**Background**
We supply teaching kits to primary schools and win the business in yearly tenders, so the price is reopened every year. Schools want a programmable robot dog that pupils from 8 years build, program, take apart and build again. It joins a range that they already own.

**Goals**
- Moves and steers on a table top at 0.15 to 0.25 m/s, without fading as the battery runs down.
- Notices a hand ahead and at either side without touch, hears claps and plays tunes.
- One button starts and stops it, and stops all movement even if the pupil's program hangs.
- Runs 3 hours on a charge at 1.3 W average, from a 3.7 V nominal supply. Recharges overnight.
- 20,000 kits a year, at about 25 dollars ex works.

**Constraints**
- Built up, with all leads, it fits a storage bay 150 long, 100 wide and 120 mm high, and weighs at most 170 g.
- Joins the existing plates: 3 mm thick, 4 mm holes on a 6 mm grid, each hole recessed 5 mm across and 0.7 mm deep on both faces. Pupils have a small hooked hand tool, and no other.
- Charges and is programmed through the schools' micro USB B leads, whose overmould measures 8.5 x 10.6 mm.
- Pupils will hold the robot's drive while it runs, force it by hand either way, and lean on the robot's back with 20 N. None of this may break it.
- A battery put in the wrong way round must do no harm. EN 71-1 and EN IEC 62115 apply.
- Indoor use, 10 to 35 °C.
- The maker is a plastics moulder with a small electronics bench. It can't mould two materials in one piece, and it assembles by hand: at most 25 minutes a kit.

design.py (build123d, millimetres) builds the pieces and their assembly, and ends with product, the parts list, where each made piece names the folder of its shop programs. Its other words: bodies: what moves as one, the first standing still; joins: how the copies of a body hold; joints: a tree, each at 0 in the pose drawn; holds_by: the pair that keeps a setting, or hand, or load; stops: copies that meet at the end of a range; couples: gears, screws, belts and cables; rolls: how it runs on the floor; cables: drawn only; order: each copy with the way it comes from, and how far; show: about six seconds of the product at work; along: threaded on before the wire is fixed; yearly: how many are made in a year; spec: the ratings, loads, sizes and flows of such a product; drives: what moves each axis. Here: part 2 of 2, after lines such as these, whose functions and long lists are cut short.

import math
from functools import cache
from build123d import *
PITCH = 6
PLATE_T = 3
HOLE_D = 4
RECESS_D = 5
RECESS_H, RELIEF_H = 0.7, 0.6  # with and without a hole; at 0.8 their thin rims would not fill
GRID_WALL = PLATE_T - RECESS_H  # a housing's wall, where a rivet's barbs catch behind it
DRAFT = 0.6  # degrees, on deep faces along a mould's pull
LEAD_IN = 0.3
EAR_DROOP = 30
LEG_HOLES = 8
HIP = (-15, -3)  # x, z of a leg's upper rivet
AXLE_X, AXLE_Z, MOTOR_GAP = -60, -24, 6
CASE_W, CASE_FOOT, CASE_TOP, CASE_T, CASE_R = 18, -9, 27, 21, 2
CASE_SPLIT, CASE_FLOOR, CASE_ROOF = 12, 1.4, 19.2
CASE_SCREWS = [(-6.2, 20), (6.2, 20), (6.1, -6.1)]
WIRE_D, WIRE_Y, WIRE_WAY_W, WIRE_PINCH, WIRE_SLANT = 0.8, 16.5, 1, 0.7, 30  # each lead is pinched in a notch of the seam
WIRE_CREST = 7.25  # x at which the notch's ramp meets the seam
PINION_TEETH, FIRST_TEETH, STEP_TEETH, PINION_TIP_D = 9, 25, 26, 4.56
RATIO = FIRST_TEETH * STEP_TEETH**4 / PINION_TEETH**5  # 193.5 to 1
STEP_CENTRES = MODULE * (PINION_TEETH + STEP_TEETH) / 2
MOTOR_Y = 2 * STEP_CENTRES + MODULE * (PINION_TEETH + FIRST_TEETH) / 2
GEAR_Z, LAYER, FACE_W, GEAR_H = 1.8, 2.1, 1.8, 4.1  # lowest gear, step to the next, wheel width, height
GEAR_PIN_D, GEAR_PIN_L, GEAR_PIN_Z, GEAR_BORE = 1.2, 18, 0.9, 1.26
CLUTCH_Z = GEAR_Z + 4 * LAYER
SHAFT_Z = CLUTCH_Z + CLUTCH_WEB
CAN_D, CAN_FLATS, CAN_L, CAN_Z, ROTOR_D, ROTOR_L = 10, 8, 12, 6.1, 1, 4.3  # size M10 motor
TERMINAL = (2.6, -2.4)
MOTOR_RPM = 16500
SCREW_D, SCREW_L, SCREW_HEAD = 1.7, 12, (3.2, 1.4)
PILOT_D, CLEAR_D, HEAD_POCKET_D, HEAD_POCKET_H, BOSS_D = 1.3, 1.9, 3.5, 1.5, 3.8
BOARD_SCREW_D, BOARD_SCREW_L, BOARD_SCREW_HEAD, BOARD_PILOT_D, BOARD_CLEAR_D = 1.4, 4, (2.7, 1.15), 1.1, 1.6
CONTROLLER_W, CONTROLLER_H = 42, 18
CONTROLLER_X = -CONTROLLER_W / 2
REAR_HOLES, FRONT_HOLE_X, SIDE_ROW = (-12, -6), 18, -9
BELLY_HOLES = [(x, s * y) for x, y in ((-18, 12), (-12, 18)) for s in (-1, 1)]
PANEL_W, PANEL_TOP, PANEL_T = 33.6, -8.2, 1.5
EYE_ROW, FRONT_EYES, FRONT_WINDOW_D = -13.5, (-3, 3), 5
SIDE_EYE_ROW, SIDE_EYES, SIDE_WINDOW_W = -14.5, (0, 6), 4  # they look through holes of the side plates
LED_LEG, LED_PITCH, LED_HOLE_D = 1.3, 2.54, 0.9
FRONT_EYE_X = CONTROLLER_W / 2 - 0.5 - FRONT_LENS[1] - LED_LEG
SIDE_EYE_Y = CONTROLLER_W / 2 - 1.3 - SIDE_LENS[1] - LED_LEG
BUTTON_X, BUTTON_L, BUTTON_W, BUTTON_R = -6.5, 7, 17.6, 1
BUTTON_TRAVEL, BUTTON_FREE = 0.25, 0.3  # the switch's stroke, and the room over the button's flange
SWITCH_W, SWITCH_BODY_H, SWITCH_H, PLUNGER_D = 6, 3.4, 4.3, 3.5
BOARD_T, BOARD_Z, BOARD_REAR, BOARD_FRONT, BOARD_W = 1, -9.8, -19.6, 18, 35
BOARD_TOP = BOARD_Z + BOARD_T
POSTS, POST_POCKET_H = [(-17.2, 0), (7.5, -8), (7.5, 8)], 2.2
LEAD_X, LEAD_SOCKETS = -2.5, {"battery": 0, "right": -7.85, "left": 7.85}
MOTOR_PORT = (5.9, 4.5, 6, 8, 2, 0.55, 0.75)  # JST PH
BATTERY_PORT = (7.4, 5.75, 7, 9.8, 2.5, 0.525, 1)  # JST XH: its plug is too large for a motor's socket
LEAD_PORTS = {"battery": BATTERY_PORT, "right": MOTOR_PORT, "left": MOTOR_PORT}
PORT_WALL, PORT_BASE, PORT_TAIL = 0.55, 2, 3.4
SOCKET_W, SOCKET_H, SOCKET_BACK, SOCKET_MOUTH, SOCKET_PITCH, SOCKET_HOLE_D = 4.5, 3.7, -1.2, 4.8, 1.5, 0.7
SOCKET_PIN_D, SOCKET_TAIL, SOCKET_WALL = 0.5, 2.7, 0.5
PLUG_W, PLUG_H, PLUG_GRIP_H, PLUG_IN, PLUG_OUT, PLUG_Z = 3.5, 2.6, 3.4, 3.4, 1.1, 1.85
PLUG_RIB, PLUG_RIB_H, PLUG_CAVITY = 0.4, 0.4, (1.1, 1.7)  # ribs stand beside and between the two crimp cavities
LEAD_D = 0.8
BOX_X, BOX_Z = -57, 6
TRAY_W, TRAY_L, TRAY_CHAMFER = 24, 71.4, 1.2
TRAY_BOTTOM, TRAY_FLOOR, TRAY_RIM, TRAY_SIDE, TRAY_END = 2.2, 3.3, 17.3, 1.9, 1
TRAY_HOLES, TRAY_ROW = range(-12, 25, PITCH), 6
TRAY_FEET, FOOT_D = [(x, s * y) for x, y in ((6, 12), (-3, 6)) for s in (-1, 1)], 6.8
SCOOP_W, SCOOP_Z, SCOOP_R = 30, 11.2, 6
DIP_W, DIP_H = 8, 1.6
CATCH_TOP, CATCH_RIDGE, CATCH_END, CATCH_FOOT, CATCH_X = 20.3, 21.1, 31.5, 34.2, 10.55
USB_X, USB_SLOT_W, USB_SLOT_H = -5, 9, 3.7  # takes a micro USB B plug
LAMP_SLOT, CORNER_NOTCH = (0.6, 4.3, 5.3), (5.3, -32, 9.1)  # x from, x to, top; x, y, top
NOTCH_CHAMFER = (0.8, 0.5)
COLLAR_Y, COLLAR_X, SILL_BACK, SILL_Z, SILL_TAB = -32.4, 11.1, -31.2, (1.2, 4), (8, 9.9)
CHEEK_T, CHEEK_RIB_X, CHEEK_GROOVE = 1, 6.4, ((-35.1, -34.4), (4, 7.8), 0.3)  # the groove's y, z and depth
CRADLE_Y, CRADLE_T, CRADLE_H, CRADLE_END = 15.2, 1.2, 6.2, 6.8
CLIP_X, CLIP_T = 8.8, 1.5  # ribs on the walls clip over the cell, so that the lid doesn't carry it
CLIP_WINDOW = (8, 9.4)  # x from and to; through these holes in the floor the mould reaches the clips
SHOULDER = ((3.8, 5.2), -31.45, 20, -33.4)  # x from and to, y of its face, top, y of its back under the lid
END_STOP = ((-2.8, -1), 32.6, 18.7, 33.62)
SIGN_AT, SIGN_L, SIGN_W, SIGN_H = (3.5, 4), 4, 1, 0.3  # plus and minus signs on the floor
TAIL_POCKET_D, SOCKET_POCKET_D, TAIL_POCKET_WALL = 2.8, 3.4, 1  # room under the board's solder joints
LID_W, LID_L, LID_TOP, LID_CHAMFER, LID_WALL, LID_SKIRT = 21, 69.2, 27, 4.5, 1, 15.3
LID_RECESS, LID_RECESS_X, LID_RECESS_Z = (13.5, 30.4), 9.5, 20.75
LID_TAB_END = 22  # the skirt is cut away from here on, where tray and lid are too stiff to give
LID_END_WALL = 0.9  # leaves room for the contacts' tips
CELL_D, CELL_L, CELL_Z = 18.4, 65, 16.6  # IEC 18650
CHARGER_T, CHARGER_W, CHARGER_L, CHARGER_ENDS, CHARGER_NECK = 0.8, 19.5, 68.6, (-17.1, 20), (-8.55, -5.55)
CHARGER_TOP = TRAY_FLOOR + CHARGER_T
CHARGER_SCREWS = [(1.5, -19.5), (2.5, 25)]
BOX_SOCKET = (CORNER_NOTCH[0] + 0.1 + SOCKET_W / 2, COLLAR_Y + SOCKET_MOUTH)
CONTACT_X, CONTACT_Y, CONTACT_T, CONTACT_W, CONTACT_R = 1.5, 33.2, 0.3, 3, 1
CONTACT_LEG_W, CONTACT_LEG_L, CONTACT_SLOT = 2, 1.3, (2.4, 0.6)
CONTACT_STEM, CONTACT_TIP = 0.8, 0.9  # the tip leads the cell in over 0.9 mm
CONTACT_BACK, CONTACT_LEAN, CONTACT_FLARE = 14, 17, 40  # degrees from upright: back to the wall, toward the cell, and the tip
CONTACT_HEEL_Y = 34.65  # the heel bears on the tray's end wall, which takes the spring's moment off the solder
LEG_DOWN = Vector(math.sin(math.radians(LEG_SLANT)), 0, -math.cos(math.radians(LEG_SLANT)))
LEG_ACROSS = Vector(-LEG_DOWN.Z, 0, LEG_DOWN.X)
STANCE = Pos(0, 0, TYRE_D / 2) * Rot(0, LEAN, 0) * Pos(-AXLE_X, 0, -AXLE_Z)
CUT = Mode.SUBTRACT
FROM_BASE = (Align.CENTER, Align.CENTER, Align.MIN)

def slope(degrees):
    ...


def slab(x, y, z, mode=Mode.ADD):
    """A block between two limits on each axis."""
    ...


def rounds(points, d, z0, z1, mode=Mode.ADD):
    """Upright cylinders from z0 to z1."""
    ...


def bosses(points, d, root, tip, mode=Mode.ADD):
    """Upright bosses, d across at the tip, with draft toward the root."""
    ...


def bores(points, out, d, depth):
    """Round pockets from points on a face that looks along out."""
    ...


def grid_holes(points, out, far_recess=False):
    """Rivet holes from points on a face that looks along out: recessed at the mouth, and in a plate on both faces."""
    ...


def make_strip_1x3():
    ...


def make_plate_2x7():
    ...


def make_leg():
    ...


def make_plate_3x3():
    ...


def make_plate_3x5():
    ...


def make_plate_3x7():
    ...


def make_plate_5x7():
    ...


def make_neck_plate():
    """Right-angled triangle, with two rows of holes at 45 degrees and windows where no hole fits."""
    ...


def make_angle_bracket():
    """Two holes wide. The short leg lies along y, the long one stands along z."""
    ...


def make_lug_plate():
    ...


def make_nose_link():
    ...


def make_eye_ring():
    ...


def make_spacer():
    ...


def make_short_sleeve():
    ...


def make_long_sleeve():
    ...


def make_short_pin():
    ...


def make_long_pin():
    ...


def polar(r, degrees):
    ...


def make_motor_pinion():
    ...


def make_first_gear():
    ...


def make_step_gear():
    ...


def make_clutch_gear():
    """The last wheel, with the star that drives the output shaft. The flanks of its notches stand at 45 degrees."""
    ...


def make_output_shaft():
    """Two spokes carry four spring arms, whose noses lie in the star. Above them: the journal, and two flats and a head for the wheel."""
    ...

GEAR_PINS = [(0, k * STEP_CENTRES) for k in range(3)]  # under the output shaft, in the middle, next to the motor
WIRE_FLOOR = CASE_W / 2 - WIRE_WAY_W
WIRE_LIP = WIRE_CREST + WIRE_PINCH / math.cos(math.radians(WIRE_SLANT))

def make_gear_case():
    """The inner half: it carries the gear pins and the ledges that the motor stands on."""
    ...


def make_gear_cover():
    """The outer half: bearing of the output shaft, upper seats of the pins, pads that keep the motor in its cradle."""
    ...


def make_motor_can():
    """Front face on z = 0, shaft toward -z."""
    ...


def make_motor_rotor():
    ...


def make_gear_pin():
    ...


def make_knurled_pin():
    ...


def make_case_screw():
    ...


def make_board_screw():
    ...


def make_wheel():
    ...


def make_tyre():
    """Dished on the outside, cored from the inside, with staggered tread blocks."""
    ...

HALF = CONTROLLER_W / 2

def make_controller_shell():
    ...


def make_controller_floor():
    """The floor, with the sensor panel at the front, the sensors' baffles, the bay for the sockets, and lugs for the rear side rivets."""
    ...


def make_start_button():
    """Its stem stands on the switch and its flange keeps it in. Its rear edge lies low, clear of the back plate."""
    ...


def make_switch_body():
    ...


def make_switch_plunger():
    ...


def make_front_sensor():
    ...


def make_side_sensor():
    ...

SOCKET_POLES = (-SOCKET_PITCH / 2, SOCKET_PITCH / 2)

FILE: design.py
def make_socket():
    """A shroud with a keyway in its roof. Its side walls run back past the bent pins."""
    with BuildPart() as socket:
        slab((SOCKET_BACK, SOCKET_MOUTH), (-SOCKET_W / 2, SOCKET_W / 2), (0, SOCKET_H))
        room, inner = (SOCKET_MOUTH - PLUG_IN, SOCKET_MOUTH), SOCKET_W / 2 - SOCKET_WALL
        slab(room, (0.02 - PLUG_W / 2, PLUG_W / 2 - 0.02), (PLUG_Z - PLUG_H / 2 + 0.02, PLUG_Z + PLUG_H / 2 - 0.02), CUT)
        slab(room, (-PLUG_RIB - 0.05, PLUG_RIB + 0.05), (PLUG_Z, SOCKET_H), CUT)
        slab((SOCKET_BACK, SOCKET_PIN_D), (-inner, inner), (0, SOCKET_H), CUT)
        rounds([(0, y) for y in SOCKET_POLES], SOCKET_PIN_D, -SOCKET_TAIL, PLUG_Z)
        for y in SOCKET_POLES:
            slab((-SOCKET_PIN_D / 2, SOCKET_PIN_D), (y - SOCKET_PIN_D / 2, y + SOCKET_PIN_D / 2), (PLUG_Z, PLUG_Z + SOCKET_PIN_D))
    return socket.part


def make_plug():
    """A keyed nose, and a ribbed grip with a cavity for each crimp."""
    face, (width, height) = SOCKET_MOUTH + PLUG_OUT, PLUG_CAVITY
    grip = (PLUG_Z - PLUG_GRIP_H / 2, PLUG_Z + PLUG_GRIP_H / 2)
    with BuildPart() as plug:
        slab((SOCKET_MOUTH - PLUG_IN, SOCKET_MOUTH), (-PLUG_W / 2, PLUG_W / 2), (PLUG_Z - PLUG_H / 2, PLUG_Z + PLUG_H / 2))
        chamfer(plug.edges().group_by(Axis.X)[0], LEAD_IN)
        slab((SOCKET_MOUTH - PLUG_IN + 0.5, SOCKET_MOUTH), (-PLUG_RIB, PLUG_RIB), (PLUG_Z, grip[1]))  # key
        slab((SOCKET_MOUTH, face), (-SOCKET_W / 2, SOCKET_W / 2), grip)
        for side, y in zip((-1, 1), SOCKET_POLES):
            slab((face - PLUG_RIB_H, face), (side * PLUG_RIB / 2, side * (SOCKET_W / 2 - PLUG_RIB)), grip, CUT)
            slab((SOCKET_MOUTH, face), (y - width / 2, y + width / 2), (PLUG_Z - height / 2, PLUG_Z + height / 2), CUT)
    return plug.part


def upright_socket(width, depth, height, mated, pitch, aside, hole_d):
    """It stands on z = 0 with its pins at +x. The slot in its wall takes the plug's key."""
    with BuildPart() as socket:
        Box(depth, width, height, align=FROM_BASE)
        x, y = depth / 2 - PORT_WALL - 0.02, width / 2 - PORT_WALL - 0.02
        slab((-x, x), (-y, y), (PORT_BASE, height), CUT)
        slab((0, depth / 2), (-pitch / 2, pitch / 2), (PORT_BASE, height), CUT)
        rounds([(aside, -pitch / 2), (aside, pitch / 2)], hole_d - 0.2, -PORT_TAIL, 0)
    return socket.part


def upright_plug(width, depth, height, mated, pitch, *_):
    with BuildPart() as plug:
        x, y = depth / 2 - PORT_WALL, width / 2 - PORT_WALL
        slab((-x, x), (-y, y), (PORT_BASE, mated))
        chamfer(plug.edges().group_by(Axis.Z)[0], LEAD_IN)
        slab((0, depth / 2), (0.1 - pitch / 2, pitch / 2 - 0.1), (PORT_BASE + 1, mated))  # key
        slab((-depth / 2, depth / 2), (-width / 2, width / 2), (mated - 1, mated))  # grip
    return plug.part


def make_motor_socket():
    return upright_socket(*MOTOR_PORT)


def make_motor_plug():
    return upright_plug(*MOTOR_PORT)


def make_battery_socket():
    return upright_socket(*BATTERY_PORT)


def make_battery_plug():
    return upright_plug(*BATTERY_PORT)


def make_controller_board():
    with BuildPart() as board:
        with BuildSketch():
            with Locations(((BOARD_REAR + BOARD_FRONT) / 2, 0)):
                RectangleRounded(BOARD_FRONT - BOARD_REAR, BOARD_W, 2)
        extrude(amount=BOARD_T)
        legs = (-LED_PITCH / 2, LED_PITCH / 2)
        rounds(POSTS, CLEAR_D, 0, BOARD_T, CUT)
        rounds([(FRONT_EYE_X, y + k) for y in FRONT_EYES for k in legs], LED_HOLE_D, 0, BOARD_T, CUT)
        rounds([(x + k, side * SIDE_EYE_Y) for x in SIDE_EYES for k in legs for side in (-1, 1)], LED_HOLE_D, 0, BOARD_T, CUT)
        for name, (*_, pitch, aside, hole_d) in LEAD_PORTS.items():
            rounds([(LEAD_X + aside, LEAD_SOCKETS[name] + k * pitch / 2) for k in (-1, 1)], hole_d, 0, BOARD_T, CUT)
    return board.part


# ---------------------------------------------------------------- Battery box
LIP_X, LIP_PLAY = TRAY_W / 2 - TRAY_SIDE, 0.2
LIP_Z = LID_RECESS_Z - (LIP_X - LID_RECESS_X) + LIP_PLAY  # lips and recesses meet on 45 degree ramps: the lid lifts by its edge in a scoop
NECK_EDGE, SCOOP_X = CHARGER_NECK[1], LIP_X - 0.15
# Place, diameter and length of the tails. The socket's pocket lies off its pins, which swing in from behind
TAIL_POCKETS = [((BOX_SOCKET[0], BOX_SOCKET[1] + 0.5), SOCKET_POCKET_D, SOCKET_TAIL),
                *(((CONTACT_X, side * CONTACT_Y), TAIL_POCKET_D, CONTACT_LEG_L) for side in (-1, 1))]
CLIPS = [(side, y) for side in (-1, 1) for y in (-CRADLE_Y, CRADLE_Y)]
CLIP_Z = CELL_Z + math.sqrt(CELL_D**2 / 4 - CLIP_X**2) + 0.1
CLIP_OUTLINE = [(CLIP_WINDOW[1], TRAY_FLOOR), (CELL_D / 2 + 0.05, TRAY_RIM), (CLIP_X - 0.05, CLIP_Z), (LIP_X, LIP_Z), (CATCH_X, LIP_Z),
                (CATCH_X, TRAY_FLOOR)]


def tray_rib(plane, thickness, outline):
    """A rib about an upright plane, with draft from the tray's floor."""
    with BuildPart() as rib:
        with BuildSketch(Plane(plane.origin + (0, 0, TRAY_FLOOR), plane.x_dir, (0, 0, 1))):
            Rectangle(2 * TRAY_L, thickness)
        extrude(amount=CATCH_RIDGE, taper=DRAFT)
        with BuildSketch(plane):
            Polygon(*outline, align=None)
        extrude(amount=thickness, both=True, mode=Mode.INTERSECT)
    return rib.part


def make_battery_tray():
    side_x, end_y = TRAY_W / 2, TRAY_L / 2
    with BuildPart() as tray:
        with BuildSketch(Plane.XY.offset(TRAY_BOTTOM)) as outline:
            Rectangle(TRAY_W, TRAY_L)
            chamfer(outline.vertices(), TRAY_CHAMFER)
        extrude(amount=TRAY_RIM - TRAY_BOTTOM)
        with BuildSketch(Plane.XY.offset(TRAY_RIM)):
            Rectangle(TRAY_W - 2 * TRAY_SIDE, TRAY_L - 2 * TRAY_END)
        extrude(amount=TRAY_RIM - TRAY_FLOOR, dir=(0, 0, -1), taper=0.5, mode=CUT)
        for side in (-1, 1):
            # The long walls rise as catches, whose lips drop into the lid's recesses
            with BuildSketch(Plane.YZ.offset(side * CATCH_X)):
                Polygon((-CATCH_FOOT, TRAY_RIM), (CATCH_FOOT, TRAY_RIM), (CATCH_END, CATCH_TOP), (-CATCH_END, CATCH_TOP), align=None)
            extrude(amount=side * (side_x - CATCH_X))
            with BuildSketch(Plane.XZ):
                Polygon((side * side_x, TRAY_RIM), (side * side_x, CATCH_TOP), (side * (side_x - 0.45), CATCH_TOP), align=None)
            extrude(amount=end_y, both=True, mode=CUT)
            with BuildSketch(Plane.XZ):
                Polygon((side * CATCH_X, LIP_Z - (CATCH_X - LIP_X)), (side * (side_x - 0.45), CATCH_TOP), (side * CATCH_X, CATCH_RIDGE),
                        (side * LIP_X, LIP_Z + 0.05), (side * LIP_X, LIP_Z), align=None)
            extrude(amount=LID_RECESS[1] - 0.3, both=True)
            for y in (-CRADLE_Y, CRADLE_Y):
                add(tray_rib(Plane.XZ.offset(y), CLIP_T, [(side * x, z) for x, z in CLIP_OUTLINE]))
            with BuildSketch(Plane.YZ.offset(side * SCOOP_X)):
                with Locations((0, SCOOP_Z)):
                    RectangleRounded(SCOOP_W, SCOOP_W, SCOOP_R, align=(Align.CENTER, Align.MIN))
            extrude(amount=side * PITCH, mode=CUT)
        with BuildSketch(Plane.XZ) as dip:
            Polygon((-DIP_W, TRAY_RIM), (-DIP_W / 2, TRAY_RIM), (0, TRAY_RIM - DIP_H - 0.4), (DIP_W / 2, TRAY_RIM), (DIP_W, TRAY_RIM),
                    (DIP_W, LID_TOP), (-DIP_W, LID_TOP), align=None)
            fillet(dip.vertices().filter_by(lambda v: abs(v.X) < DIP_W - 1), 3)
        extrude(amount=end_y, both=True, mode=CUT)
        # Cradle ribs under the cell; the board's neck passes behind them
        with BuildSketch(Plane.XY.offset(TRAY_FLOOR)):
            with Locations((NECK_EDGE + 0.3, -CRADLE_Y), (NECK_EDGE + 0.3, CRADLE_Y)):
                Rectangle(CRADLE_END - NECK_EDGE - 0.3, CRADLE_T, align=(Align.MIN, Align.CENTER))
        extrude(amount=CRADLE_H, taper=DRAFT)
        bores([(0, CELL_L / 2, CELL_Z)], (0, 1, 0), CELL_D, CELL_L)
        # Grid holes in the front, over a row of reliefs for rivet heads
        with BuildSketch(Plane.XZ.offset(-TRAY_HOLES[-1] - PITCH / 2)):
            Polygon((side_x - GRID_WALL - 0.03, TRAY_FLOOR), (side_x - 1, TRAY_FLOOR), (side_x - 1, TRAY_ROW + 3.5),
                    (side_x - GRID_WALL + 0.04, TRAY_ROW + 3.5), align=None)
        extrude(amount=len(TRAY_HOLES) * PITCH)
        grid_holes([(side_x, y, TRAY_ROW) for y in TRAY_HOLES], (1, 0, 0))
        bores([(side_x, y, TRAY_ROW - PITCH) for y in TRAY_HOLES], (1, 0, 0), RECESS_D + 0.6, RECESS_H)
        # Feet, riveted from inside, and bosses for the board's screws
        bosses(TRAY_FEET, FOOT_D, TRAY_BOTTOM, 0)
        rounds(TRAY_FEET, HOLE_D, 0, TRAY_FLOOR, CUT)
        for side, y in CLIPS:
            slab([side * x for x in CLIP_WINDOW], (y - CLIP_T / 2, y + CLIP_T / 2), (0, TRAY_FLOOR), CUT)
        rounds(TRAY_FEET, RECESS_D + 0.2, GRID_WALL, TRAY_FLOOR, CUT)
        bosses(CHARGER_SCREWS, BOSS_D, TRAY_BOTTOM, 0)
        rounds(CHARGER_SCREWS, BOARD_PILOT_D, 0, TRAY_FLOOR, CUT)
        for at, d, tail in TAIL_POCKETS:
            depth = CHARGER_TOP - tail - 0.4
            bosses([at], d + 2 * TAIL_POCKET_WALL, TRAY_BOTTOM, depth - TAIL_POCKET_WALL)
            rounds([at], d, depth, TRAY_FLOOR, CUT)
        x, y = SIGN_AT
        with BuildSketch(Plane.XY.offset(TRAY_FLOOR)):
            with Locations((x, y), (x, -y)):
                Rectangle(SIGN_L, SIGN_W)
            with Locations((x, -y)):
                Rectangle(SIGN_W, SIGN_L)
        extrude(amount=SIGN_H)
        # Right end: charging slot and lamp slot
        wall = (-end_y, 1.2 - end_y)
        slab((USB_X - USB_SLOT_W / 2, USB_X + USB_SLOT_W / 2), wall, (TRAY_FLOOR, TRAY_FLOOR + USB_SLOT_H), CUT)
        slab(LAMP_SLOT[:2], wall, (TRAY_FLOOR, LAMP_SLOT[2]), CUT)
        # Shoulder and end stop stand on the floor, and step back where the lid comes down
        for (start, end), face, top, back in (SHOULDER, END_STOP):
            side = math.copysign(1, face)
            wall = side * (end_y - 0.6)
            add(tray_rib(Plane.YZ.offset((start + end) / 2), end - start,
                         [(face - side * 0.11, TRAY_FLOOR), (wall, TRAY_FLOOR), (wall, LID_SKIRT - 0.2), (back, LID_SKIRT - 0.2),
                          (back, top), (face + side * 0.25, top), (face + side * 0.03, top - 0.3)]))
        # The open corner, and in it the shroud of the lead's socket
        (cheek_x, back_y, top), (groove_y, groove_z, groove_depth) = CORNER_NOTCH, CHEEK_GROOVE
        with BuildSketch(Plane.XZ.offset(end_y)):
            Polygon((cheek_x, TRAY_BOTTOM), (side_x, TRAY_BOTTOM), (side_x, top), (cheek_x + NOTCH_CHAMFER[0], top),
                    (cheek_x, top - NOTCH_CHAMFER[1]), align=None)
        extrude(amount=end_y + COLLAR_Y, dir=(0, 1, 0), mode=CUT)
        slab((COLLAR_X, side_x), (COLLAR_Y, back_y), (TRAY_BOTTOM, top), CUT)
        with BuildSketch(Plane.YZ.offset(cheek_x)):
            Polygon((-end_y, TRAY_BOTTOM), (TRAY_BOTTOM - end_y, 0), (SILL_BACK, 0), (SILL_BACK, TRAY_FLOOR), (COLLAR_Y, TRAY_FLOOR),
                    (COLLAR_Y, top), (-end_y, top), align=None)
        extrude(amount=CHEEK_T, dir=(-1, 0, 0))
        slab((cheek_x - groove_depth, cheek_x), groove_y, groove_z, CUT)
        slab((cheek_x, CHEEK_RIB_X), (COLLAR_Y - PLUG_OUT, COLLAR_Y), (0, SILL_Z[1]))
        slab((cheek_x - CHEEK_T / 2, COLLAR_X), (COLLAR_Y, SILL_BACK), SILL_Z)
        slab(SILL_TAB, (COLLAR_Y, SILL_BACK), (0, SILL_Z[0]))
    return tray.part


LID_SHOULDER = 13  # between the two catches of a side the skirt comes down into the scoop
LID_NOTCHES = [(CRADLE_Y - CLIP_T / 2 - 0.2, CRADLE_Y + CLIP_T / 2 + 0.2), (LID_TAB_END, LID_RECESS[1])]  # the catch's tab lies between them


def make_battery_lid():
    side_x, end_y, height = LID_W / 2, LID_L / 2, LID_TOP - LID_SKIRT

    def hood(wall):
        with BuildPart() as solid:
            with BuildSketch(Plane.XY.offset(LID_SKIRT)):
                Rectangle(LID_W - 2 * wall, LID_L - 2 * min(wall, LID_END_WALL))
            extrude(amount=height - wall, taper=DRAFT)
            flat = side_x - LID_CHAMFER - wall * slope(22.5)
            with BuildSketch(Plane.XZ):
                Polygon((-flat, LID_TOP - wall), (-flat - height, LID_SKIRT - wall), (flat + height, LID_SKIRT - wall),
                        (flat, LID_TOP - wall), align=None)
            extrude(amount=end_y, both=True, mode=Mode.INTERSECT)
        return solid.part

    outside, inside = hood(0), hood(LID_WALL)
    corners = [(sx, sy) for sx in (-1, 1) for sy in (-1, 1)]
    with BuildPart() as lid:
        add(outside)
        add(inside, mode=CUT)
        for sx, sy in corners:
            # A pad behind each recess keeps the wall whole
            with BuildSketch(Plane.XZ.offset(-sy * (LID_RECESS[0] - LID_WALL))):
                Polygon((sx * 9.6, 17.8), (sx * 9.6, 22.8), (sx * 8.3, 24), (sx * 8.5, 20.6), align=None)
            extrude(amount=LID_RECESS[1] - LID_RECESS[0] + 2 * LID_WALL, dir=(0, sy, 0))
            with BuildSketch(Plane.XZ.offset(-sy * LID_RECESS[0])):
                Polygon((sx * LID_RECESS_X, LID_TOP), (sx * LID_RECESS_X, LID_RECESS_Z), (sx * side_x, LID_RECESS_Z - (side_x - LID_RECESS_X)),
                        (sx * side_x, LID_TOP), align=None)
            extrude(amount=LID_RECESS[1] - LID_RECESS[0], dir=(0, sy, 0), mode=CUT)
            slab((sx * DIP_W, sx * side_x), (sy * LID_SHOULDER, sy * end_y), (LID_SKIRT, TRAY_RIM), CUT)
            for start, end in LID_NOTCHES:
                slab((sx * DIP_W, sx * side_x), (sy * start, sy * end), (LID_SKIRT, LID_RECESS_Z), CUT)
    return lid.part


def make_cell():
    r = CELL_D / 2
    with BuildPart() as cell:
        with BuildSketch(Plane.XZ):
            Polygon((0, 0), (r - 0.4, 0), (r, 0.5), (r, CELL_L - 1.7), (r - 0.4, CELL_L - 1.2), (3.3, CELL_L - 1.2), (3.3, CELL_L - 0.3),
                    (3, CELL_L), (0, CELL_L), align=None)
        revolve(axis=Axis.Z)
    return cell.part


def contact_runs():
    """Straight lengths of a contact from stem to heel and from heel to crown."""
    r, back, lean = CONTACT_R + CONTACT_T / 2, math.radians(CONTACT_BACK), math.radians(CONTACT_LEAN)
    return ((CONTACT_HEEL_Y - CONTACT_Y - CONTACT_T / 2 - 2 * r * (1 - math.cos(back))) / math.sin(back),
            (CONTACT_HEEL_Y - CELL_L / 2 - CONTACT_T - 2 * r * (1 - math.cos(lean))) / math.sin(lean))


# Each bend, and the straight that follows it; a positive angle turns toward the cell
CONTACT_BENDS = list(zip((-CONTACT_BACK, CONTACT_BACK + CONTACT_LEAN, -CONTACT_LEAN - CONTACT_FLARE), (*contact_runs(), CONTACT_TIP)))


def make_cell_contact():
    """Stands in a slot of the board at z = 0, leans back to its heel, and from there toward the cell, at +x. Its tip is a lead-in."""
    with BuildPart() as contact:
        with BuildSketch(Plane.XZ):
            with BuildLine():
                run = Line((0, -CONTACT_LEG_L), (0, CONTACT_STEM))
                for angle, length in CONTACT_BENDS:
                    bend = JernArc(run @ 1, run % 1, CONTACT_R + CONTACT_T / 2, -angle)
                    run = Line(bend @ 1, bend @ 1 + (bend % 1) * length)
            trace(line_width=CONTACT_T)
        extrude(amount=CONTACT_W / 2, both=True)
        for side in (-1, 1):
            slab((-1, 1), (side * CONTACT_LEG_W / 2, side * CONTACT_W), (-CONTACT_LEG_L, 0), CUT)
    return contact.part


SOCKET_HOLES = [(BOX_SOCKET[0] + x, BOX_SOCKET[1]) for x in SOCKET_POLES]


def charger_outline():
    """Notched for the shoulder, the cradle with its clips, and the end stop."""
    side, end = CHARGER_W / 2, CHARGER_L / 2
    shoulder_x, shoulder_y, stop_x, stop_y = SHOULDER[0][0] - 0.3, SHOULDER[1] + 0.4, END_STOP[0][1] + 0.4, END_STOP[1] - 0.4
    return [(-side, -end), (shoulder_x, -end), (shoulder_x, shoulder_y), (side, shoulder_y), (side, CHARGER_ENDS[0]), (NECK_EDGE, CHARGER_ENDS[0]),
            (NECK_EDGE, CHARGER_ENDS[1]), (CORNER_NOTCH[0], CHARGER_ENDS[1]), (CORNER_NOTCH[0], end), (stop_x, end), (stop_x, stop_y),
            (-side, stop_y), (-side, CHARGER_ENDS[1]), (CHARGER_NECK[0], CHARGER_ENDS[1]), (CHARGER_NECK[0], CHARGER_ENDS[0]), (-side, CHARGER_ENDS[0])]


def make_charging_board():
    with BuildPart() as board:
        with BuildSketch() as outline:
            Polygon(*charger_outline(), align=None)
            fillet(outline.vertices(), 0.5)
            with Locations((CONTACT_X, -CONTACT_Y), (CONTACT_X, CONTACT_Y)):
                SlotOverall(*CONTACT_SLOT, mode=CUT)
        extrude(amount=CHARGER_T)
        rounds(CHARGER_SCREWS, BOARD_CLEAR_D, 0, CHARGER_T, CUT)
        rounds(SOCKET_HOLES, SOCKET_HOLE_D, 0, CHARGER_T, CUT)
    return board.part


# ---------------------------------------------------------------- Where everything goes
FORWARD, BACK, LEFT, RIGHT, UP, DOWN = (1, 0, 0), (-1, 0, 0), (0, 1, 0), (0, -1, 0), (0, 0, 1), (0, 0, -1)
SIDES = {1: -1, 2: 1}  # copy number and sign of y: right, then left
SIDE_NAMES = {1: "right", 2: "left"}


def on_grid(origin, z_dir=UP, x_dir=FORWARD):
    return STANCE * Plane(origin, x_dir, z_dir).location


def spot(point, frame=STANCE):
    return list((frame * Pos(*point)).position)


def way(direction, frame=STANCE):
    return list(Vector(spot(direction, frame)) - frame.position)


CONTROLLER = on_grid((CONTROLLER_X, 0, 0))
BOX = on_grid((BOX_X, 0, BOX_Z))
DRIVE = {n: on_grid((AXLE_X, s * MOTOR_GAP / 2, AXLE_Z), (0, s, 0), (-s, 0, 0)) for n, s in SIDES.items()}
LEG_MIDDLE = Vector(HIP[0], 0, HIP[1]) + LEG_DOWN * PITCH * (LEG_HOLES - 1) / 2 + LEG_ACROSS * PITCH / 2
EYE_Z = 45


def ear_place(s):
    """An ear hangs by its corner hole on the rear lug behind the eye."""
    along, across = Vector(0, *polar(1, -EAR_DROOP)), Vector(0, *polar(1, 90 - EAR_DROOP))
    middle = Vector(-PLATE_T, PITCH, EYE_Z) + along * 2 * PITCH + across * PITCH
    return on_grid((middle.X, s * middle.Y, middle.Z), FORWARD, (0, s * along.Y, along.Z))

# The gear train from the wheel back to the motor: name, y of its axis, height, teeth of its wheel
TRAIN = [("wheel", 0, CLUTCH_Z, STEP_TEETH), ("gear 4", STEP_CENTRES, GEAR_Z + 3 * LAYER, STEP_TEETH),
         ("gear 3", 0, GEAR_Z + 2 * LAYER, STEP_TEETH), ("gear 2", STEP_CENTRES, GEAR_Z + LAYER, STEP_TEETH),
         ("gear 1", 2 * STEP_CENTRES, GEAR_Z, FIRST_TEETH), ("rotor", MOTOR_Y, GEAR_Z, None)]


def train_places():
    """Each pinion is turned so that its teeth stand in the gaps of the wheel that it drives."""
    places, turn = [Pos(0, 0, CLUTCH_Z)], 0
    for (_, wheel_y, _, teeth), (_, y, z, _) in zip(TRAIN, TRAIN[1:]):
        toward = 90 if wheel_y > y else -90
        turn = (toward - (180 - (toward + 180 - turn) * teeth) / PINION_TEETH) % 360
        places.append(Pos(0, y, z) * Rot(0, 0, turn))
    return places


GEARS = train_places()
LEAD_SOCKET = {name: CONTROLLER * Pos(LEAD_X, y, BOARD_Z) * Rot(180, 0, 0) for name, y in LEAD_SOCKETS.items()}
OUTPUT_SOCKET = BOX * Pos(*BOX_SOCKET, CHARGER_TOP) * Rot(0, 0, -90)
SWITCH = CONTROLLER * Pos(BUTTON_X, 0, BOARD_TOP)
SPACERS = [((x + CONTROLLER_X, y, -CONTROLLER_H), DOWN) for x, y in BELLY_HOLES] + [((21, s * 9, 33), (0, s, 0)) for s in SIDES.values()]

# Rivets by stage of the build: colour, point on the first face, way out of that face, way of the barbs, the layers that it snaps through
RIVETS = {stage: [] for stage in ("sides", "legs", "rump", "tail", "belly", "lower back", "upper back", "neck foot", "neck", "skull", "crown",
                                  "cheeks", "jaws", "muzzle", "muzzle top", "nose", "eyes", "head", "ears", "battery")}
SHELL, FLOOR, REAR, TAIL = "Controller shell-1", "Controller floor-1", "Plate 5x7-1", "Tail plate-1"
LOWER_BACK, UPPER_BACK, MUZZLE_TOP = "Plate 2x7-3", "Plate 3x7-3", "Plate 3x5-3"
SKULL_BASE, SKULL_TOP, PALATE = "Lug plate-1", "Lug plate-2", "Lug plate-3"
for n, s in SIDES.items():
    out, flank, jaw, cheek, neck = (0, s, 0), f"Plate 3x7-{n}", f"Plate 2x7-{n}", f"Plate 3x5-{n}", f"Neck plate-{n}"
    belly, collar, halves = f"Belly bracket-{n}", f"Angle bracket-{n}", {18: f"Gear cover-{n}", 12: f"Gear case-{n}"}
    RIVETS["sides"] += [("Yellow", (-33, s * 24, SIDE_ROW), out, UP, (flank, FLOOR))]
    RIVETS["legs"] += [("Black", (HIP[0], s * 27, HIP[1]), out, UP, (f"Leg-{n}", flank)),
                       ("Long", (-3, s * 27, SIDE_ROW), out, UP, (f"Leg-{n}", flank, SHELL))]
    RIVETS["rump"] += [("Long", (-45, s * y, z), FORWARD, UP, (belly, REAR, halves[y])) for y, z in ((18, -12), (12, -18))]
    RIVETS["tail"] += [("Black", (-66, s * y, 6), UP, LEFT, (TAIL, halves[y])) for y in halves]
    RIVETS["belly"] += [("Long", (-39, s * 12, -24), DOWN, LEFT, (belly, f"Spacer-{n}", FLOOR)),
                        ("Long", (-33, s * 18, -24), DOWN, FORWARD, (belly, f"Spacer-{n + 2}", FLOOR))]
    RIVETS["lower back"] += [("Yellow", (-33, s * 18, 3), UP, FORWARD, (LOWER_BACK, SHELL))]
    RIVETS["upper back"] += [("Long", (-39, s * 18, 6), UP, FORWARD, (UPPER_BACK, LOWER_BACK, SHELL)),
                             ("Yellow", (-39, s * 6, 6), UP, FORWARD, (UPPER_BACK, LOWER_BACK))]
    RIVETS["neck foot"] += [("White", (x, s * y, 3), UP, FORWARD, (collar, SHELL)) for x, y in ((-3, 18), (-9, 12))]
    RIVETS["neck"] += [("Yellow", (x, s * 12, z), out, UP, (neck, collar)) for x, z in ((-3, 9), (-9, 9), (-3, 15))]
    RIVETS["skull"] += [("Long", (9 + s * PITCH, 0, 39), DOWN, FORWARD, (SKULL_BASE, "Strip 1x3-1", SKULL_TOP))]
    RIVETS["cheeks"] += [("Yellow", (x, s * 12, 39), out, UP, (cheek, SKULL_BASE)) for x in (3, 15)]
    RIVETS["jaws"] += [("Yellow", (x, s * 15, 33), out, UP, (jaw, cheek)) for x in (3, 15)]
    RIVETS["jaws"] += [("Long", (21, s * 15, 33), out, UP, (jaw, f"Spacer-{n + 4}", PALATE))]
    RIVETS["muzzle"] += [("White", (27, s * 18, z), out, UP, (f"Angle bracket-{n + 2}", jaw)) for z in (27, 33)]
    RIVETS["eyes"] += [("Black", (21, s * PITCH, EYE_Z), FORWARD, UP, (f"Eye ring-{n}", SKULL_TOP))]
    RIVETS["head"] += [("Yellow", (-3, s * 15, z), out, UP, (jaw, neck)) for z in (27, 33)]
    RIVETS["ears"] += [("Black", (-3, s * PITCH, EYE_Z), BACK, UP, (f"Ear-{n}", SKULL_TOP))]
RIVETS["crown"] += [("Yellow", (9, 0, 51), UP, FORWARD, ("Plate 3x3-1", SKULL_TOP))]
RIVETS["muzzle top"] += [("Yellow", (21, 0, 39), UP, FORWARD, (MUZZLE_TOP, PALATE))]
RIVETS["nose"] += [("Black", (27, 0, 42), UP, FORWARD, ("Nose link-1", MUZZLE_TOP))]
RIVETS["battery"] += [("White", (BOX_X + x, y, BOX_Z + PLATE_T), UP, LEFT, ("Battery tray-1", UPPER_BACK if x > 0 else TAIL))
                      for x, y in TRAY_FEET]
ALL_RIVETS = [rivet for stage in RIVETS.values() for rivet in stage]


def rivet_places(colour):
    return [on_grid(at, out, barbs) for kind, at, out, barbs, _ in ALL_RIVETS if kind == colour]


def rivet_copy(rivet, part):
    return f"{rivet[0]} {part}-{[r for r in ALL_RIVETS if r[0] == rivet[0]].index(rivet) + 1}"


if __name__ == "__main__":
    plate_2x7, plate_3x5, plate_3x7, plate_5x7 = make_plate_2x7(), make_plate_3x5(), make_plate_3x7(), make_plate_5x7()
    leg, neck_plate, bracket, lug_plate = make_leg(), make_neck_plate(), make_angle_bracket(), make_lug_plate()
    eye_ring, spacer = make_eye_ring(), make_spacer()
    sleeve, pin, long_sleeve, long_pin = make_short_sleeve(), make_short_pin(), make_long_sleeve(), make_long_pin()
    case, cover, screw, board_screw = make_gear_case(), make_gear_cover(), make_case_screw(), make_board_screw()
    gear_pin, knurled_pin = make_gear_pin(), make_knurled_pin()
    can, rotor, pinion = make_motor_can(), make_motor_rotor(), make_motor_pinion()
    first_gear, step_gear, clutch_gear, shaft = make_first_gear(), make_step_gear(), make_clutch_gear(), make_output_shaft()
    wheel, tyre, contact = make_wheel(), make_tyre(), make_cell_contact()
    motor_socket, motor_plug = make_motor_socket(), make_motor_plug()
    front_sensor, side_sensor = make_front_sensor(), make_side_sensor()
    sides, drives = SIDES.values(), DRIVE.values()
    assembly = Compound(children=[
        CONTROLLER * make_controller_shell(),  # Controller shell-1
        CONTROLLER * make_controller_floor(),  # Controller floor-1
        CONTROLLER * Pos(0, 0, BOARD_Z) * make_controller_board(),  # Controller board-1
        CONTROLLER * Pos(BUTTON_X, 0, -BUTTON_FREE) * make_start_button(),  # Start button-1
        SWITCH * make_switch_body(),  # Switch body-1
        SWITCH * make_switch_plunger(),  # Switch plunger-1
        CONTROLLER * Pos(FRONT_EYE_X, FRONT_EYES[0], BOARD_Z) * front_sensor,  # Front emitter-1
        CONTROLLER * Pos(FRONT_EYE_X, FRONT_EYES[1], BOARD_Z) * front_sensor,  # Front receiver-1
        *[CONTROLLER * Pos(SIDE_EYES[0], s * SIDE_EYE_Y, BOARD_Z) * Rot(0, 0, s * 90) * side_sensor for s in sides],  # Side emitter
        *[CONTROLLER * Pos(SIDE_EYES[1], s * SIDE_EYE_Y, BOARD_Z) * Rot(0, 0, s * 90) * side_sensor for s in sides],  # Side receiver
        LEAD_SOCKET["battery"] * make_battery_socket(),  # Battery socket-1
        LEAD_SOCKET["battery"] * make_battery_plug(),  # Battery plug-1
        *[LEAD_SOCKET[side] * motor_socket for side in SIDE_NAMES.values()],  # Motor socket
        *[LEAD_SOCKET[side] * motor_plug for side in SIDE_NAMES.values()],  # Motor plug
        OUTPUT_SOCKET * make_socket(),  # Socket-1
        OUTPUT_SOCKET * make_plug(),  # Plug-1
        *[drive * case for drive in drives],  # Gear case
        *[drive * cover for drive in drives],  # Gear cover
        *[drive * Pos(x, y, GEAR_PIN_Z) * gear_pin for drive in drives for x, y in GEAR_PINS[1:]],  # Gear pin
        *[drive * Pos(*GEAR_PINS[0], GEAR_PIN_Z) * knurled_pin for drive in drives],  # Knurled pin
        *[drive * Pos(0, MOTOR_Y, CAN_Z) * can for drive in drives],  # Motor can
        *[drive * Pos(0, MOTOR_Y, CAN_Z) * rotor for drive in drives],  # Motor rotor
        *[drive * GEARS[5] * pinion for drive in drives],  # Motor pinion
        *[drive * GEARS[4] * first_gear for drive in drives],  # First gear
        *[drive * place * step_gear for drive in drives for place in GEARS[3:0:-1]],  # Step gear
        *[drive * GEARS[0] * clutch_gear for drive in drives],  # Clutch gear
        *[drive * Pos(0, 0, SHAFT_Z) * shaft for drive in drives],  # Output shaft
        *[drive * Pos(x, y, CASE_T - HEAD_POCKET_H) * screw for drive in drives for x, y in CASE_SCREWS],  # Case screw
        *[CONTROLLER * Pos(x, y, POST_POCKET_H - CONTROLLER_H) * Rot(180, 0, 0) * screw for x, y in POSTS],  # Case screw
        *[drive * wheel for drive in drives],  # Wheel
        *[drive * tyre for drive in drives],  # Tyre
        BOX * make_battery_tray(),  # Battery tray-1
        BOX * make_battery_lid(),  # Battery lid-1
        BOX * Pos(0, 0, TRAY_FLOOR) * make_charging_board(),  # Charging board-1
        BOX * Pos(0, CELL_L / 2, CELL_Z) * Rot(90, 0, 0) * make_cell(),  # Cell-1
        *[BOX * Pos(CONTACT_X, s * CONTACT_Y, CHARGER_TOP) * Rot(0, 0, -s * 90) * contact for s in sides],  # Cell contact
        *[BOX * Pos(x, y, CHARGER_TOP) * board_screw for x, y in CHARGER_SCREWS],  # Board screw
        *[on_grid((CONTROLLER_X, s * HALF, SIDE_ROW), (0, s, 0)) * plate_3x7 for s in sides],  # Plate 3x7
        on_grid((-45, 0, 3), UP, LEFT) * plate_3x7,  # Plate 3x7-3
        *[on_grid((15, s * 12, 30), (0, s, 0)) * plate_2x7 for s in sides],  # Plate 2x7
        on_grid((-36, 0, 0), UP, LEFT) * plate_2x7,  # Plate 2x7-3
        on_grid((-51, 0, -12), FORWARD, LEFT) * plate_5x7,  # Plate 5x7-1
        on_grid((-72, 0, 3), UP, LEFT) * plate_5x7,  # Tail plate-1
        *[on_grid(LEG_MIDDLE + Vector(0, s * 24, 0), (0, s, 0), LEG_DOWN) * leg for s in sides],  # Leg
        *[on_grid((-6, s * 6, 0), UP, (s, 0, 0)) * bracket for s in sides],  # Angle bracket
        *[on_grid((39, s * 18, 30), (0, -s, 0), (0, 0, s)) * bracket for s in sides],  # Angle bracket
        *[on_grid((-48, s * 15, -24), FORWARD, LEFT) * bracket for s in sides],  # Belly bracket
        *[on_grid((-3, s * 10.5 - PLATE_T / 2, 9), LEFT, BACK) * neck_plate for s in sides],  # Neck plate
        *[on_grid((9, s * 9, 39), (0, s, 0), UP) * plate_3x5 for s in sides],  # Plate 3x5
        on_grid((27, 0, 36), UP, LEFT) * plate_3x5,  # Plate 3x5-3
        *[ear_place(s) * plate_3x5 for s in sides],  # Ear
        on_grid((9, 0, 39), UP, LEFT) * lug_plate,  # Lug plate-1
        on_grid((9, 0, EYE_Z)) * lug_plate,  # Lug plate-2
        on_grid((27, 0, 33), UP, RIGHT) * lug_plate,  # Lug plate-3
        on_grid((9, 0, 42)) * make_strip_1x3(),  # Strip 1x3-1
        on_grid((9, 0, 48), UP, BACK) * make_plate_3x3(),  # Plate 3x3-1
        on_grid((27, 0, 39)) * make_nose_link(),  # Nose link-1
        *[on_grid((18, s * PITCH, EYE_Z), FORWARD, UP) * eye_ring for s in sides],  # Eye ring
        *[on_grid(at, out) * spacer for at, out in SPACERS],  # Spacer
        *[place * sleeve for place in rivet_places("Yellow")],  # Yellow sleeve
        *[place * pin for place in rivet_places("Yellow")],  # Yellow pin
        *[place * sleeve for place in rivet_places("White")],  # White sleeve
        *[place * pin for place in rivet_places("White")],  # White pin
        *[place * sleeve for place in rivet_places("Black")],  # Black sleeve
        *[place * pin for place in rivet_places("Black")],  # Black pin
        *[place * long_sleeve for place in rivet_places("Long")],  # Long sleeve
        *[place * long_pin for place in rivet_places("Long")],  # Long pin
    ])


# ---------------------------------------------------------------- The product
YELLOW, WHITE, PALE, GREY, DARK, BLACK = (f"{c} plastic" for c in ("#f2d230", "#f4f4f4", "#dcdedc", "#9c9ea2", "#58595b", "#3f3f41"))
RIVET_COLOURS = {"Yellow": YELLOW, "White": WHITE, "Black": BLACK}
ACETAL = "acetal (POM)"
MOTOR = "brushed DC motor M10, 10 x 8 x 12, knurled shaft, 3 V 0.4 A stall, 16500 rpm"
TACT_SWITCH = "tactile switch 6 x 6 x 4.3, 12 V 50 mA, 1.6 N"


def made(folder, finish, material="ABS", **more):
    return {"folder": folder, "material": material, "finish": finish, **more}


def copies(piece, *numbers):
    return [f"{piece}-{n}" for n in numbers]


def put(names, direction=UP, travel=15, frame=STANCE):
    return {"put": [names] if isinstance(names, str) else names, "from": way(direction, frame), "travel": travel}


def swing_in(name, frame, at, axis, angle, *moves):
    """It comes along the moves, tilted, and is then swung down about its leading end."""
    return {"put": [name], "turn": {"at": spot(at, frame), "axis": way(axis), "angle": angle}, "path": [way(move) for move in moves]}


def put_pair(piece, first=1, travel=15):
    """The right and the left copy, each from its own side."""
    return [put(f"{piece}-{first + n - 1}", (0, s, 0), travel) for n, s in SIDES.items()]


def riveting(stage):
    """All sleeves of a stage that go in the same way, then their pins."""
    ways = dict.fromkeys(rivet[2] for rivet in RIVETS[stage])
    return [put([rivet_copy(r, part) for r in RIVETS[stage] if r[2] == out], out, 11) for out in ways for part in ("sleeve", "pin")]


def train_copies(n):
    """The gear of each body in TRAIN."""
    return [f"Clutch gear-{n}", *copies("Step gear", 3 * n, 3 * n - 1, 3 * n - 2), f"First gear-{n}", f"Motor pinion-{n}"]


def drive_steps(n):
    three, gears = (3 * n - 2, 3 * n - 1, 3 * n), train_copies(n)
    motor = [{"put": [f"Motor can-{n}", f"Motor rotor-{n}"]}, put(gears[5], DOWN, 5, DRIVE[n])]
    stack = [f"Knurled pin-{n}", copies("Gear pin", 2 * n - 1, 2 * n), *gears[4::-1], f"Output shaft-{n}", f"@motor {n}", f"Gear cover-{n}",
             copies("Case screw", *three), f"Wheel-{n}"]
    return [{"group": f"motor {n}", "steps": motor},
            {"group": f"drive {n}", "steps": [{"put": [f"Gear case-{n}"]}, *[put(names, UP, 22, DRIVE[n]) for names in stack]]}]


def cable(d, finish, points):
    return {"d": d, "finish": finish, "through": [["frame", spot(at), way(heading)] for at, heading in points]}


def plug_pole(name, k):
    """Where a wire leaves its plug in the bay."""
    _, _, _, mated, pitch, aside, _ = LEAD_PORTS[name]
    return CONTROLLER_X + LEAD_X + aside, LEAD_SOCKETS[name] + k * pitch / 2, BOARD_Z - mated


def battery_wire(k, finish):
    """Out of the box's corner, in a loop over the tyre, under the back plate, down behind the controller and up into its bay."""
    apart, pole = k * SOCKET_PITCH / 2, plug_pole("battery", k)
    up = -k * LEAD_D / 2  # in the loop the black wire lies on the grey one
    start = (BOX_X + BOX_SOCKET[0] + apart, BOX_SOCKET[1] - SOCKET_MOUTH - PLUG_OUT, BOX_Z + CHARGER_TOP + PLUG_Z)
    return cable(LEAD_D, finish, [
        (start, (0, -1, -0.1)), ((-48.9 - 0.7 * up, -40.3, 11.7 + 0.7 * up), (0.2, -1, 0)), ((-45, -46.8, 12 + up), (1, -0.6, -0.05)),
        ((-41.5, -45 + up / 2, 9.9 + up), (0.2, 1, -0.75)), ((-42.6, -32.2 + up / 2, 2.6 + up), (-0.18, 1, -0.5)),
        ((-45.3, -16 + up / 2, -4.6 + up), (-0.1, 1, -0.36)), ((-45.3 + apart, -3, -13), (0, 0.5, -1)),
        ((-45, apart, -19), DOWN), ((-40.5, apart, -23.8), FORWARD), ((pole[0] - 4.2, pole[1], -23.8), FORWARD), (pole, UP)])


def motor_wire(n, k, finish):
    """From a terminal through the seam and along its groove, down between the two cases, under the rear plate and up into the bay."""
    s, z, pole = SIDES[n], AXLE_Z + WIRE_Y, plug_pole(SIDE_NAMES[n], -SIDES[n] * k)
    inner, lane, low = s * MOTOR_GAP / 2, s * (1.1 - 0.5 * k), -28.5 + 0.5 * k  # the rear wire passes outside the front one
    groove = AXLE_X + k * (WIRE_FLOOR + WIRE_WAY_W / 2)
    terminal = (AXLE_X + k * (TERMINAL[0] + 0.5), inner + s * (CAN_Z + CAN_L + 0.55), AXLE_Z + MOTOR_Y + TERMINAL[1])
    return cable(WIRE_D, finish, [
        (terminal, (k, -0.6 * s, -1)), ((AXLE_X + k * 5.7, inner + s * (CASE_SPLIT + 3.6), z), (0.5 * k, -s, 0)),
        ((AXLE_X + k * (WIRE_CREST + WIRE_LIP) / 2, inner + s * CASE_SPLIT, z), (k * slope(WIRE_SLANT), -s, 0)),
        ((groove, inner + s * (CASE_SPLIT - 3), z), (0, -s, 0)), ((groove, inner + s * 0.2, z), (0, -s, 0)),
        ((groove - k * 0.8, s * 0.5, z - 3.4), (-0.3 * k, 0, -1)), ((-54 + 0.5 * k, lane, -24), (0.15, 0, -1)), ((-49.5, lane, low), FORWARD),
        ((-33, s * (4.5 - 0.6 * k), -25), (1, 0.35 * s, 0.3)), (pole, UP)])


SENSORS = ["Front emitter-1", "Front receiver-1", *copies("Side emitter", 1, 2), *copies("Side receiver", 1, 2)]
BAY_SOCKETS = ["Battery socket-1", *copies("Motor socket", 1, 2)]
BAY_PLUGS = ["Battery plug-1", *copies("Motor plug", 1, 2)]

product = {
    "name": "Puppy robot from a riveted plate kit",
    "yearly": 20000,
    "pieces": {
        "Plate 2x7": made("plate_2x7", YELLOW),
        "Plate 3x3": made("plate_3x3", YELLOW),
        "Plate 3x5": made("plate_3x5", YELLOW),
        "Ear": made("plate_3x5", DARK),
        "Plate 3x7": made("plate_3x7", YELLOW),
        "Plate 5x7": made("plate_5x7", YELLOW),
        "Tail plate": made("plate_5x7", DARK),
        "Strip 1x3": made("strip_1x3", YELLOW),
        "Leg": made("leg", DARK),
        "Neck plate": made("neck_plate", YELLOW),
        "Angle bracket": made("angle_bracket", WHITE),
        "Belly bracket": made("angle_bracket", DARK),
        "Lug plate": made("lug_plate", WHITE),
        "Nose link": made("nose_link", DARK),
        "Eye ring": made("eye_ring", WHITE),
        "Spacer": made("spacer", WHITE),
        # A sleeve's two legs, 0.9 thick, spring together as they pass each plate
        **{f"{colour} sleeve": made("short_sleeve", finish, ACETAL, flexible=True) for colour, finish in RIVET_COLOURS.items()},
        **{f"{colour} pin": made("short_pin", finish, ACETAL) for colour, finish in RIVET_COLOURS.items()},
        "Long sleeve": made("long_sleeve", GREY, ACETAL, flexible=True),
        "Long pin": made("long_pin", GREY, ACETAL),
        "Gear case": made("gear_case", DARK),
        "Gear cover": made("gear_cover", DARK),
        "Motor pinion": made("motor_pinion", WHITE, ACETAL),
        "First gear": made("first_gear", WHITE, "PA6"),
        "Step gear": made("step_gear", WHITE, ACETAL),
        "Clutch gear": made("clutch_gear", WHITE, "PA6"),
        "Output shaft": made("output_shaft", DARK, ACETAL),
        "Wheel": made("wheel", GREY, ACETAL),
        "Tyre": made("tyre", "#4a4a4c rubber", "rubber NR"),
        "Controller shell": made("controller_shell", DARK),
        "Controller floor": made("controller_floor", DARK),
        "Start button": made("start_button", "#66676d plastic"),
        "Controller board": made("controller_board", "black", "FR4"),
        "Battery tray": made("battery_tray", WHITE),
        "Battery lid": made("battery_lid", WHITE),
        "Charging board": made("charging_board", "green", "FR4"),
        "Cell contact": made("cell_contact", "nickel", "phosphor bronze", flexible=True),
        "Gear pin": {"bought": f"ISO2338 {GEAR_PIN_D}x{GEAR_PIN_L}"},
        "Knurled pin": {"bought": f"hardened pin {GEAR_PIN_D} x {GEAR_PIN_L}, straight knurl at one end", "finish": "steel", "material": "steel",
                        "grams": 0.16},
        "Case screw": {"bought": f"TAPPING {SCREW_D}x{SCREW_L}", "finish": "zinc steel"},
        "Board screw": {"bought": f"TAPPING {BOARD_SCREW_D}x{BOARD_SCREW_L}"},
        "Cell": {"bought": "CELL 18650", "finish": PALE, "grams": 42},
        "Motor can": {"bought": MOTOR, "finish": "zinc steel", "material": "steel", "grams": 2.9},
        "Motor rotor": {"bought": MOTOR, "finish": "steel", "material": "steel", "grams": 0.1},
        "Switch body": {"bought": TACT_SWITCH, "finish": BLACK, "material": "PA6", "grams": 0.25},
        "Switch plunger": {"bought": TACT_SWITCH, "finish": BLACK, "material": "PA6", "grams": 0.03},
        "Front emitter": {"bought": "infrared LED 5 mm flangeless, 940 nm, 15 mA 0.02 W", "finish": "#e6ecb0 plastic", "material": "epoxy", "grams": 0.3},
        "Front receiver": {"bought": "infrared phototransistor 5 mm flangeless", "finish": "black plastic", "material": "epoxy", "grams": 0.3},
        "Side emitter": {"bought": "infrared LED 3 mm, 940 nm, 15 mA 0.02 W", "finish": "#e6ecb0 plastic", "material": "epoxy", "grams": 0.15},
        "Side receiver": {"bought": "infrared phototransistor 3 mm", "finish": "black plastic", "material": "epoxy", "grams": 0.15},
        "Motor socket": {"bought": "JST PH B2B-PH-K socket, 2 pins 2 A", "finish": WHITE, "material": "PA6", "grams": 0.15},
        "Motor plug": {"bought": "JST PH PHR-2 plug, 2 pins 2 A", "finish": WHITE, "material": "PA6", "grams": 0.1},
        "Battery socket": {"bought": "JST XH B2B-XH-A socket, 2 pins 3 A", "finish": WHITE, "material": "PA6", "grams": 0.25},
        "Battery plug": {"bought": "JST XH XHP-2 plug, 2 pins 3 A", "finish": WHITE, "material": "PA6", "grams": 0.2},
        "Socket": {"bought": "JST ZH S2B-ZR socket, 2 pins 1 A", "finish": WHITE, "material": "PA6", "grams": 0.1},
        "Plug": {"bought": "JST ZH ZHR-2 plug, 2 pins 1 A", "finish": WHITE, "material": "PA6", "grams": 0.05},
    },
    "bodies": {
        "frame": [],
        # The button only stands on the plunger, and would lift off it in its free play
        "button": ["Start button-1", "Switch plunger-1"],
        **{f"{side} wheel": [f"Wheel-{n}", f"Tyre-{n}", f"Output shaft-{n}", f"Clutch gear-{n}"] for n, side in SIDE_NAMES.items()},
        **{f"{side} {TRAIN[k][0]}": [train_copies(n)[k]] for n, side in SIDE_NAMES.items() for k in range(1, 5)},
        **{f"{side} rotor": [f"Motor rotor-{n}", f"Motor pinion-{n}"] for n, side in SIDE_NAMES.items()},
    },
    "joins": [
        *[[rivet_copy(r, "sleeve"), r[4][-1], "snap"] for r in ALL_RIVETS],
        *[[rivet_copy(r, "pin"), rivet_copy(r, "sleeve"), "press"] for r in ALL_RIVETS],
        *[[f"Knurled pin-{n}", f"Gear case-{n}", "press"] for n in SIDES],
        *[[f"Motor pinion-{n}", f"Motor rotor-{n}", "press"] for n in SIDES],
        *[[f"Wheel-{n}", f"Output shaft-{n}", "press"] for n in SIDES],  # on the flats, and past the head, which it closes behind
        *[[f"Tyre-{n}", f"Wheel-{n}", "snap"] for n in SIDES],  # stretched on: friction drives it, and its bead keeps it there
        *[[name, "Controller board-1", "solder"] for name in (*SENSORS, "Switch body-1", *BAY_SOCKETS)],
        *[[name, "Charging board-1", "solder"] for name in ("Socket-1", *copies("Cell contact", 1, 2))],
        # Friction locks that part by hand
        *[[plug, socket, "press"] for plug, socket in zip(["Plug-1", *BAY_PLUGS], ["Socket-1", *BAY_SOCKETS])],
        ["Cell-1", "Battery tray-1", "snap"],
        ["Battery lid-1", "Battery tray-1", "snap"],
    ],
    "joints": [
        *[{"name": f"{side} {name}", "type": "hinge", "on": "frame", "moves": f"{side} {name}", "at": spot((0, y, z + 1), DRIVE[n]), "axis": LEFT}
          for n, side in SIDE_NAMES.items() for name, y, z, _ in TRAIN],
        {"name": "button", "type": "slide", "on": "frame", "moves": "button", "at": spot((0, 0, SWITCH_H), SWITCH), "axis": way(DOWN),
         "range": [-BUTTON_FREE, BUTTON_TRAVEL], "holds_by": ["Switch plunger-1", "Switch body-1"]},
    ],
    "stops": [{"joint": "button", "at": -BUTTON_FREE, "between": ["Start button-1", "Controller shell-1"]},
              {"joint": "button", "at": BUTTON_TRAVEL, "between": ["Switch plunger-1", "Switch body-1"]}],
    "couples": [{"follows": f"{side} {TRAIN[k + 1][0]}", "drive": f"{side} {TRAIN[k][0]}", "ratio": -TRAIN[k][3] / PINION_TEETH,
                 "between": [train_copies(n)[k + 1], train_copies(n)[k]]} for n, side in SIDE_NAMES.items() for k in range(5)],
    # 0.1 mN m at the motor gives 12 mN m at the wheel, of which the weakest clutch passes 9.
    # The peak is the usual clutch's, about a fifth of what a stalled motor gives.
    # The speed is the unloaded one at the regulators' 3 V; pulse width slows the motors from there.
    "drives": [{"joint": f"{side} wheel", "by": [f"Motor can-{n}", f"Motor rotor-{n}"], "rated": 0.009, "peak": 0.018,
                "speed": round(MOTOR_RPM / RATIO * 6)} for n, side in SIDE_NAMES.items()],
    "rolls": {"along": FORWARD, "wheels": [[f"{side} wheel", f"Tyre-{n}"] for n, side in SIDE_NAMES.items()]},
    # Rails: USB 5 V 0.3 A into the charger; cell 3.7 V, through protection and a 1 A resettable fuse, to the box's socket (1 A), the
    #   battery lead and the battery socket (3 A); from there three switched 3.0 V regulators: logic (0.2 A), right and left (0.5 A each).
    # Right motor: the right regulator, a bridge of two AO3401A and two AO3400A (4 A), motor socket 1 (2 A) and a lead.
    # Left motor: the left regulator, a second such bridge, motor socket 2 and a lead.
    # At 3.0 V a stalled motor takes 0.39 A, so both stalled and the logic draw 0.88 A.
    # On each side's rail a DRV8837 feeds the outer pins of port 3 or 4, which this build leaves empty. No brakes, no encoders.
    # Infrared pairs, microphone, buzzer, lamp and button sit on the controller board. The button toggles a latch that switches the
    #   regulators, and so cuts the drives without the processor's help; off, the robot draws about 15 microamperes.
    # A motor's wires are soldered to it, and the case's seam pinches them against a pull. The joints aren't drawn
    "cables": [battery_wire(-1, "black rubber"), battery_wire(1, "#a0a0a4 rubber"),
               *[motor_wire(n, k, finish) for n in SIDES for k, finish in ((-1, "black rubber"), (1, "#a0a0a4 rubber"))]],
    "order": [
        *drive_steps(1), *drive_steps(2),
        {"group": "main board", "steps": [{"put": ["Controller board-1"]}, put(["Switch body-1", "Switch plunger-1"]), put(BAY_SOCKETS, DOWN),
                                          put(SENSORS, DOWN)]},
        {"group": "charger", "steps": [{"put": ["Charging board-1"]}, put(["Socket-1", *copies("Cell contact", 1, 2)])]},
        {"group": "battery box", "steps": [
            {"put": ["Battery tray-1"]}, swing_in("@charger", BOX, (0, -CHARGER_L / 2, TRAY_FLOOR + USB_SLOT_H), FORWARD, 9, (0, 0.5, 0), (0, 0, 30)),
            put(copies("Board screw", 1, 2), UP, 25)]},
        {"group": "rump", "steps": [{"put": ["Plate 5x7-1"]}, put(["@drive 1"], BACK), put(["@drive 2"], BACK), put("Belly bracket-1", FORWARD),
                                    put("Belly bracket-2", FORWARD), *riveting("rump"), put("Tail plate-1"), *riveting("tail")]},
        {"group": "head", "steps": [
            {"put": ["Lug plate-1"]}, put("Strip 1x3-1"), put("Lug plate-2"), *riveting("skull"), put("Plate 3x3-1"), *riveting("crown"),
            *put_pair("Plate 3x5"), *riveting("cheeks"), put("Plate 2x7-1", RIGHT), put("Spacer-5", FORWARD, 25), put("Lug plate-3", FORWARD, 25),
            put("Spacer-6", LEFT), put("Plate 2x7-2", LEFT), *riveting("jaws"), *put_pair("Angle bracket", 3, 20), *riveting("muzzle"),
            put("Plate 3x5-3", UP, 20), *riveting("muzzle top"), put("Nose link-1"), *riveting("nose"),
            put(copies("Eye ring", 1, 2), FORWARD, 25), *riveting("eyes")]},
        # The controller is really closed upside down, with the button lying in its shell
        {"put": ["Controller floor-1"]}, swing_in("@main board", CONTROLLER, (HALF - PANEL_T, 0, EYE_ROW), LEFT, 12, (-1.2, 0, 0), (0, 0, 20)),
        put("Start button-1"), put("Controller shell-1", UP, 20), put(copies("Case screw", 7, 8, 9), DOWN),
        *put_pair("Plate 3x7"), *riveting("sides"), *put_pair("Leg"), *riveting("legs"),
        put(copies("Spacer", 1, 2, 3, 4), DOWN), put("@rump", DOWN, 45), *riveting("belly"),
        put(BAY_PLUGS, DOWN),
        put("Plate 2x7-3"), *riveting("lower back"), put("Plate 3x7-3"), *riveting("upper back"),
        put(copies("Angle bracket", 1, 2)), *riveting("neck foot"), *put_pair("Neck plate", travel=20), *riveting("neck"),
        put("@head", FORWARD, 20), *riveting("head"), put(copies("Ear", 1, 2), BACK, 20), *riveting("ears"),
        put("@battery box"), *riveting("battery"), put("Cell-1", UP, 25), put("Battery lid-1"), put("Plug-1", RIGHT),
        *put_pair("Tyre"),
    ],
    "show": [{"move": {"button": BUTTON_TRAVEL}, "seconds": 0.3}, {"move": {"button": 0}, "seconds": 0.3},
             {"move": {"roll": 250}, "seconds": 1.8},
             {"move": {"right wheel": 360, "left wheel": -360}, "seconds": 1}, {"move": {"right wheel": 0, "left wheel": 0}, "seconds": 1},
             {"move": {"roll": 0}, "seconds": 1.8}],
    "spec": {"grams": 148, "volts": 3.7, "watts": 1.3, "run_hours": 3},
}
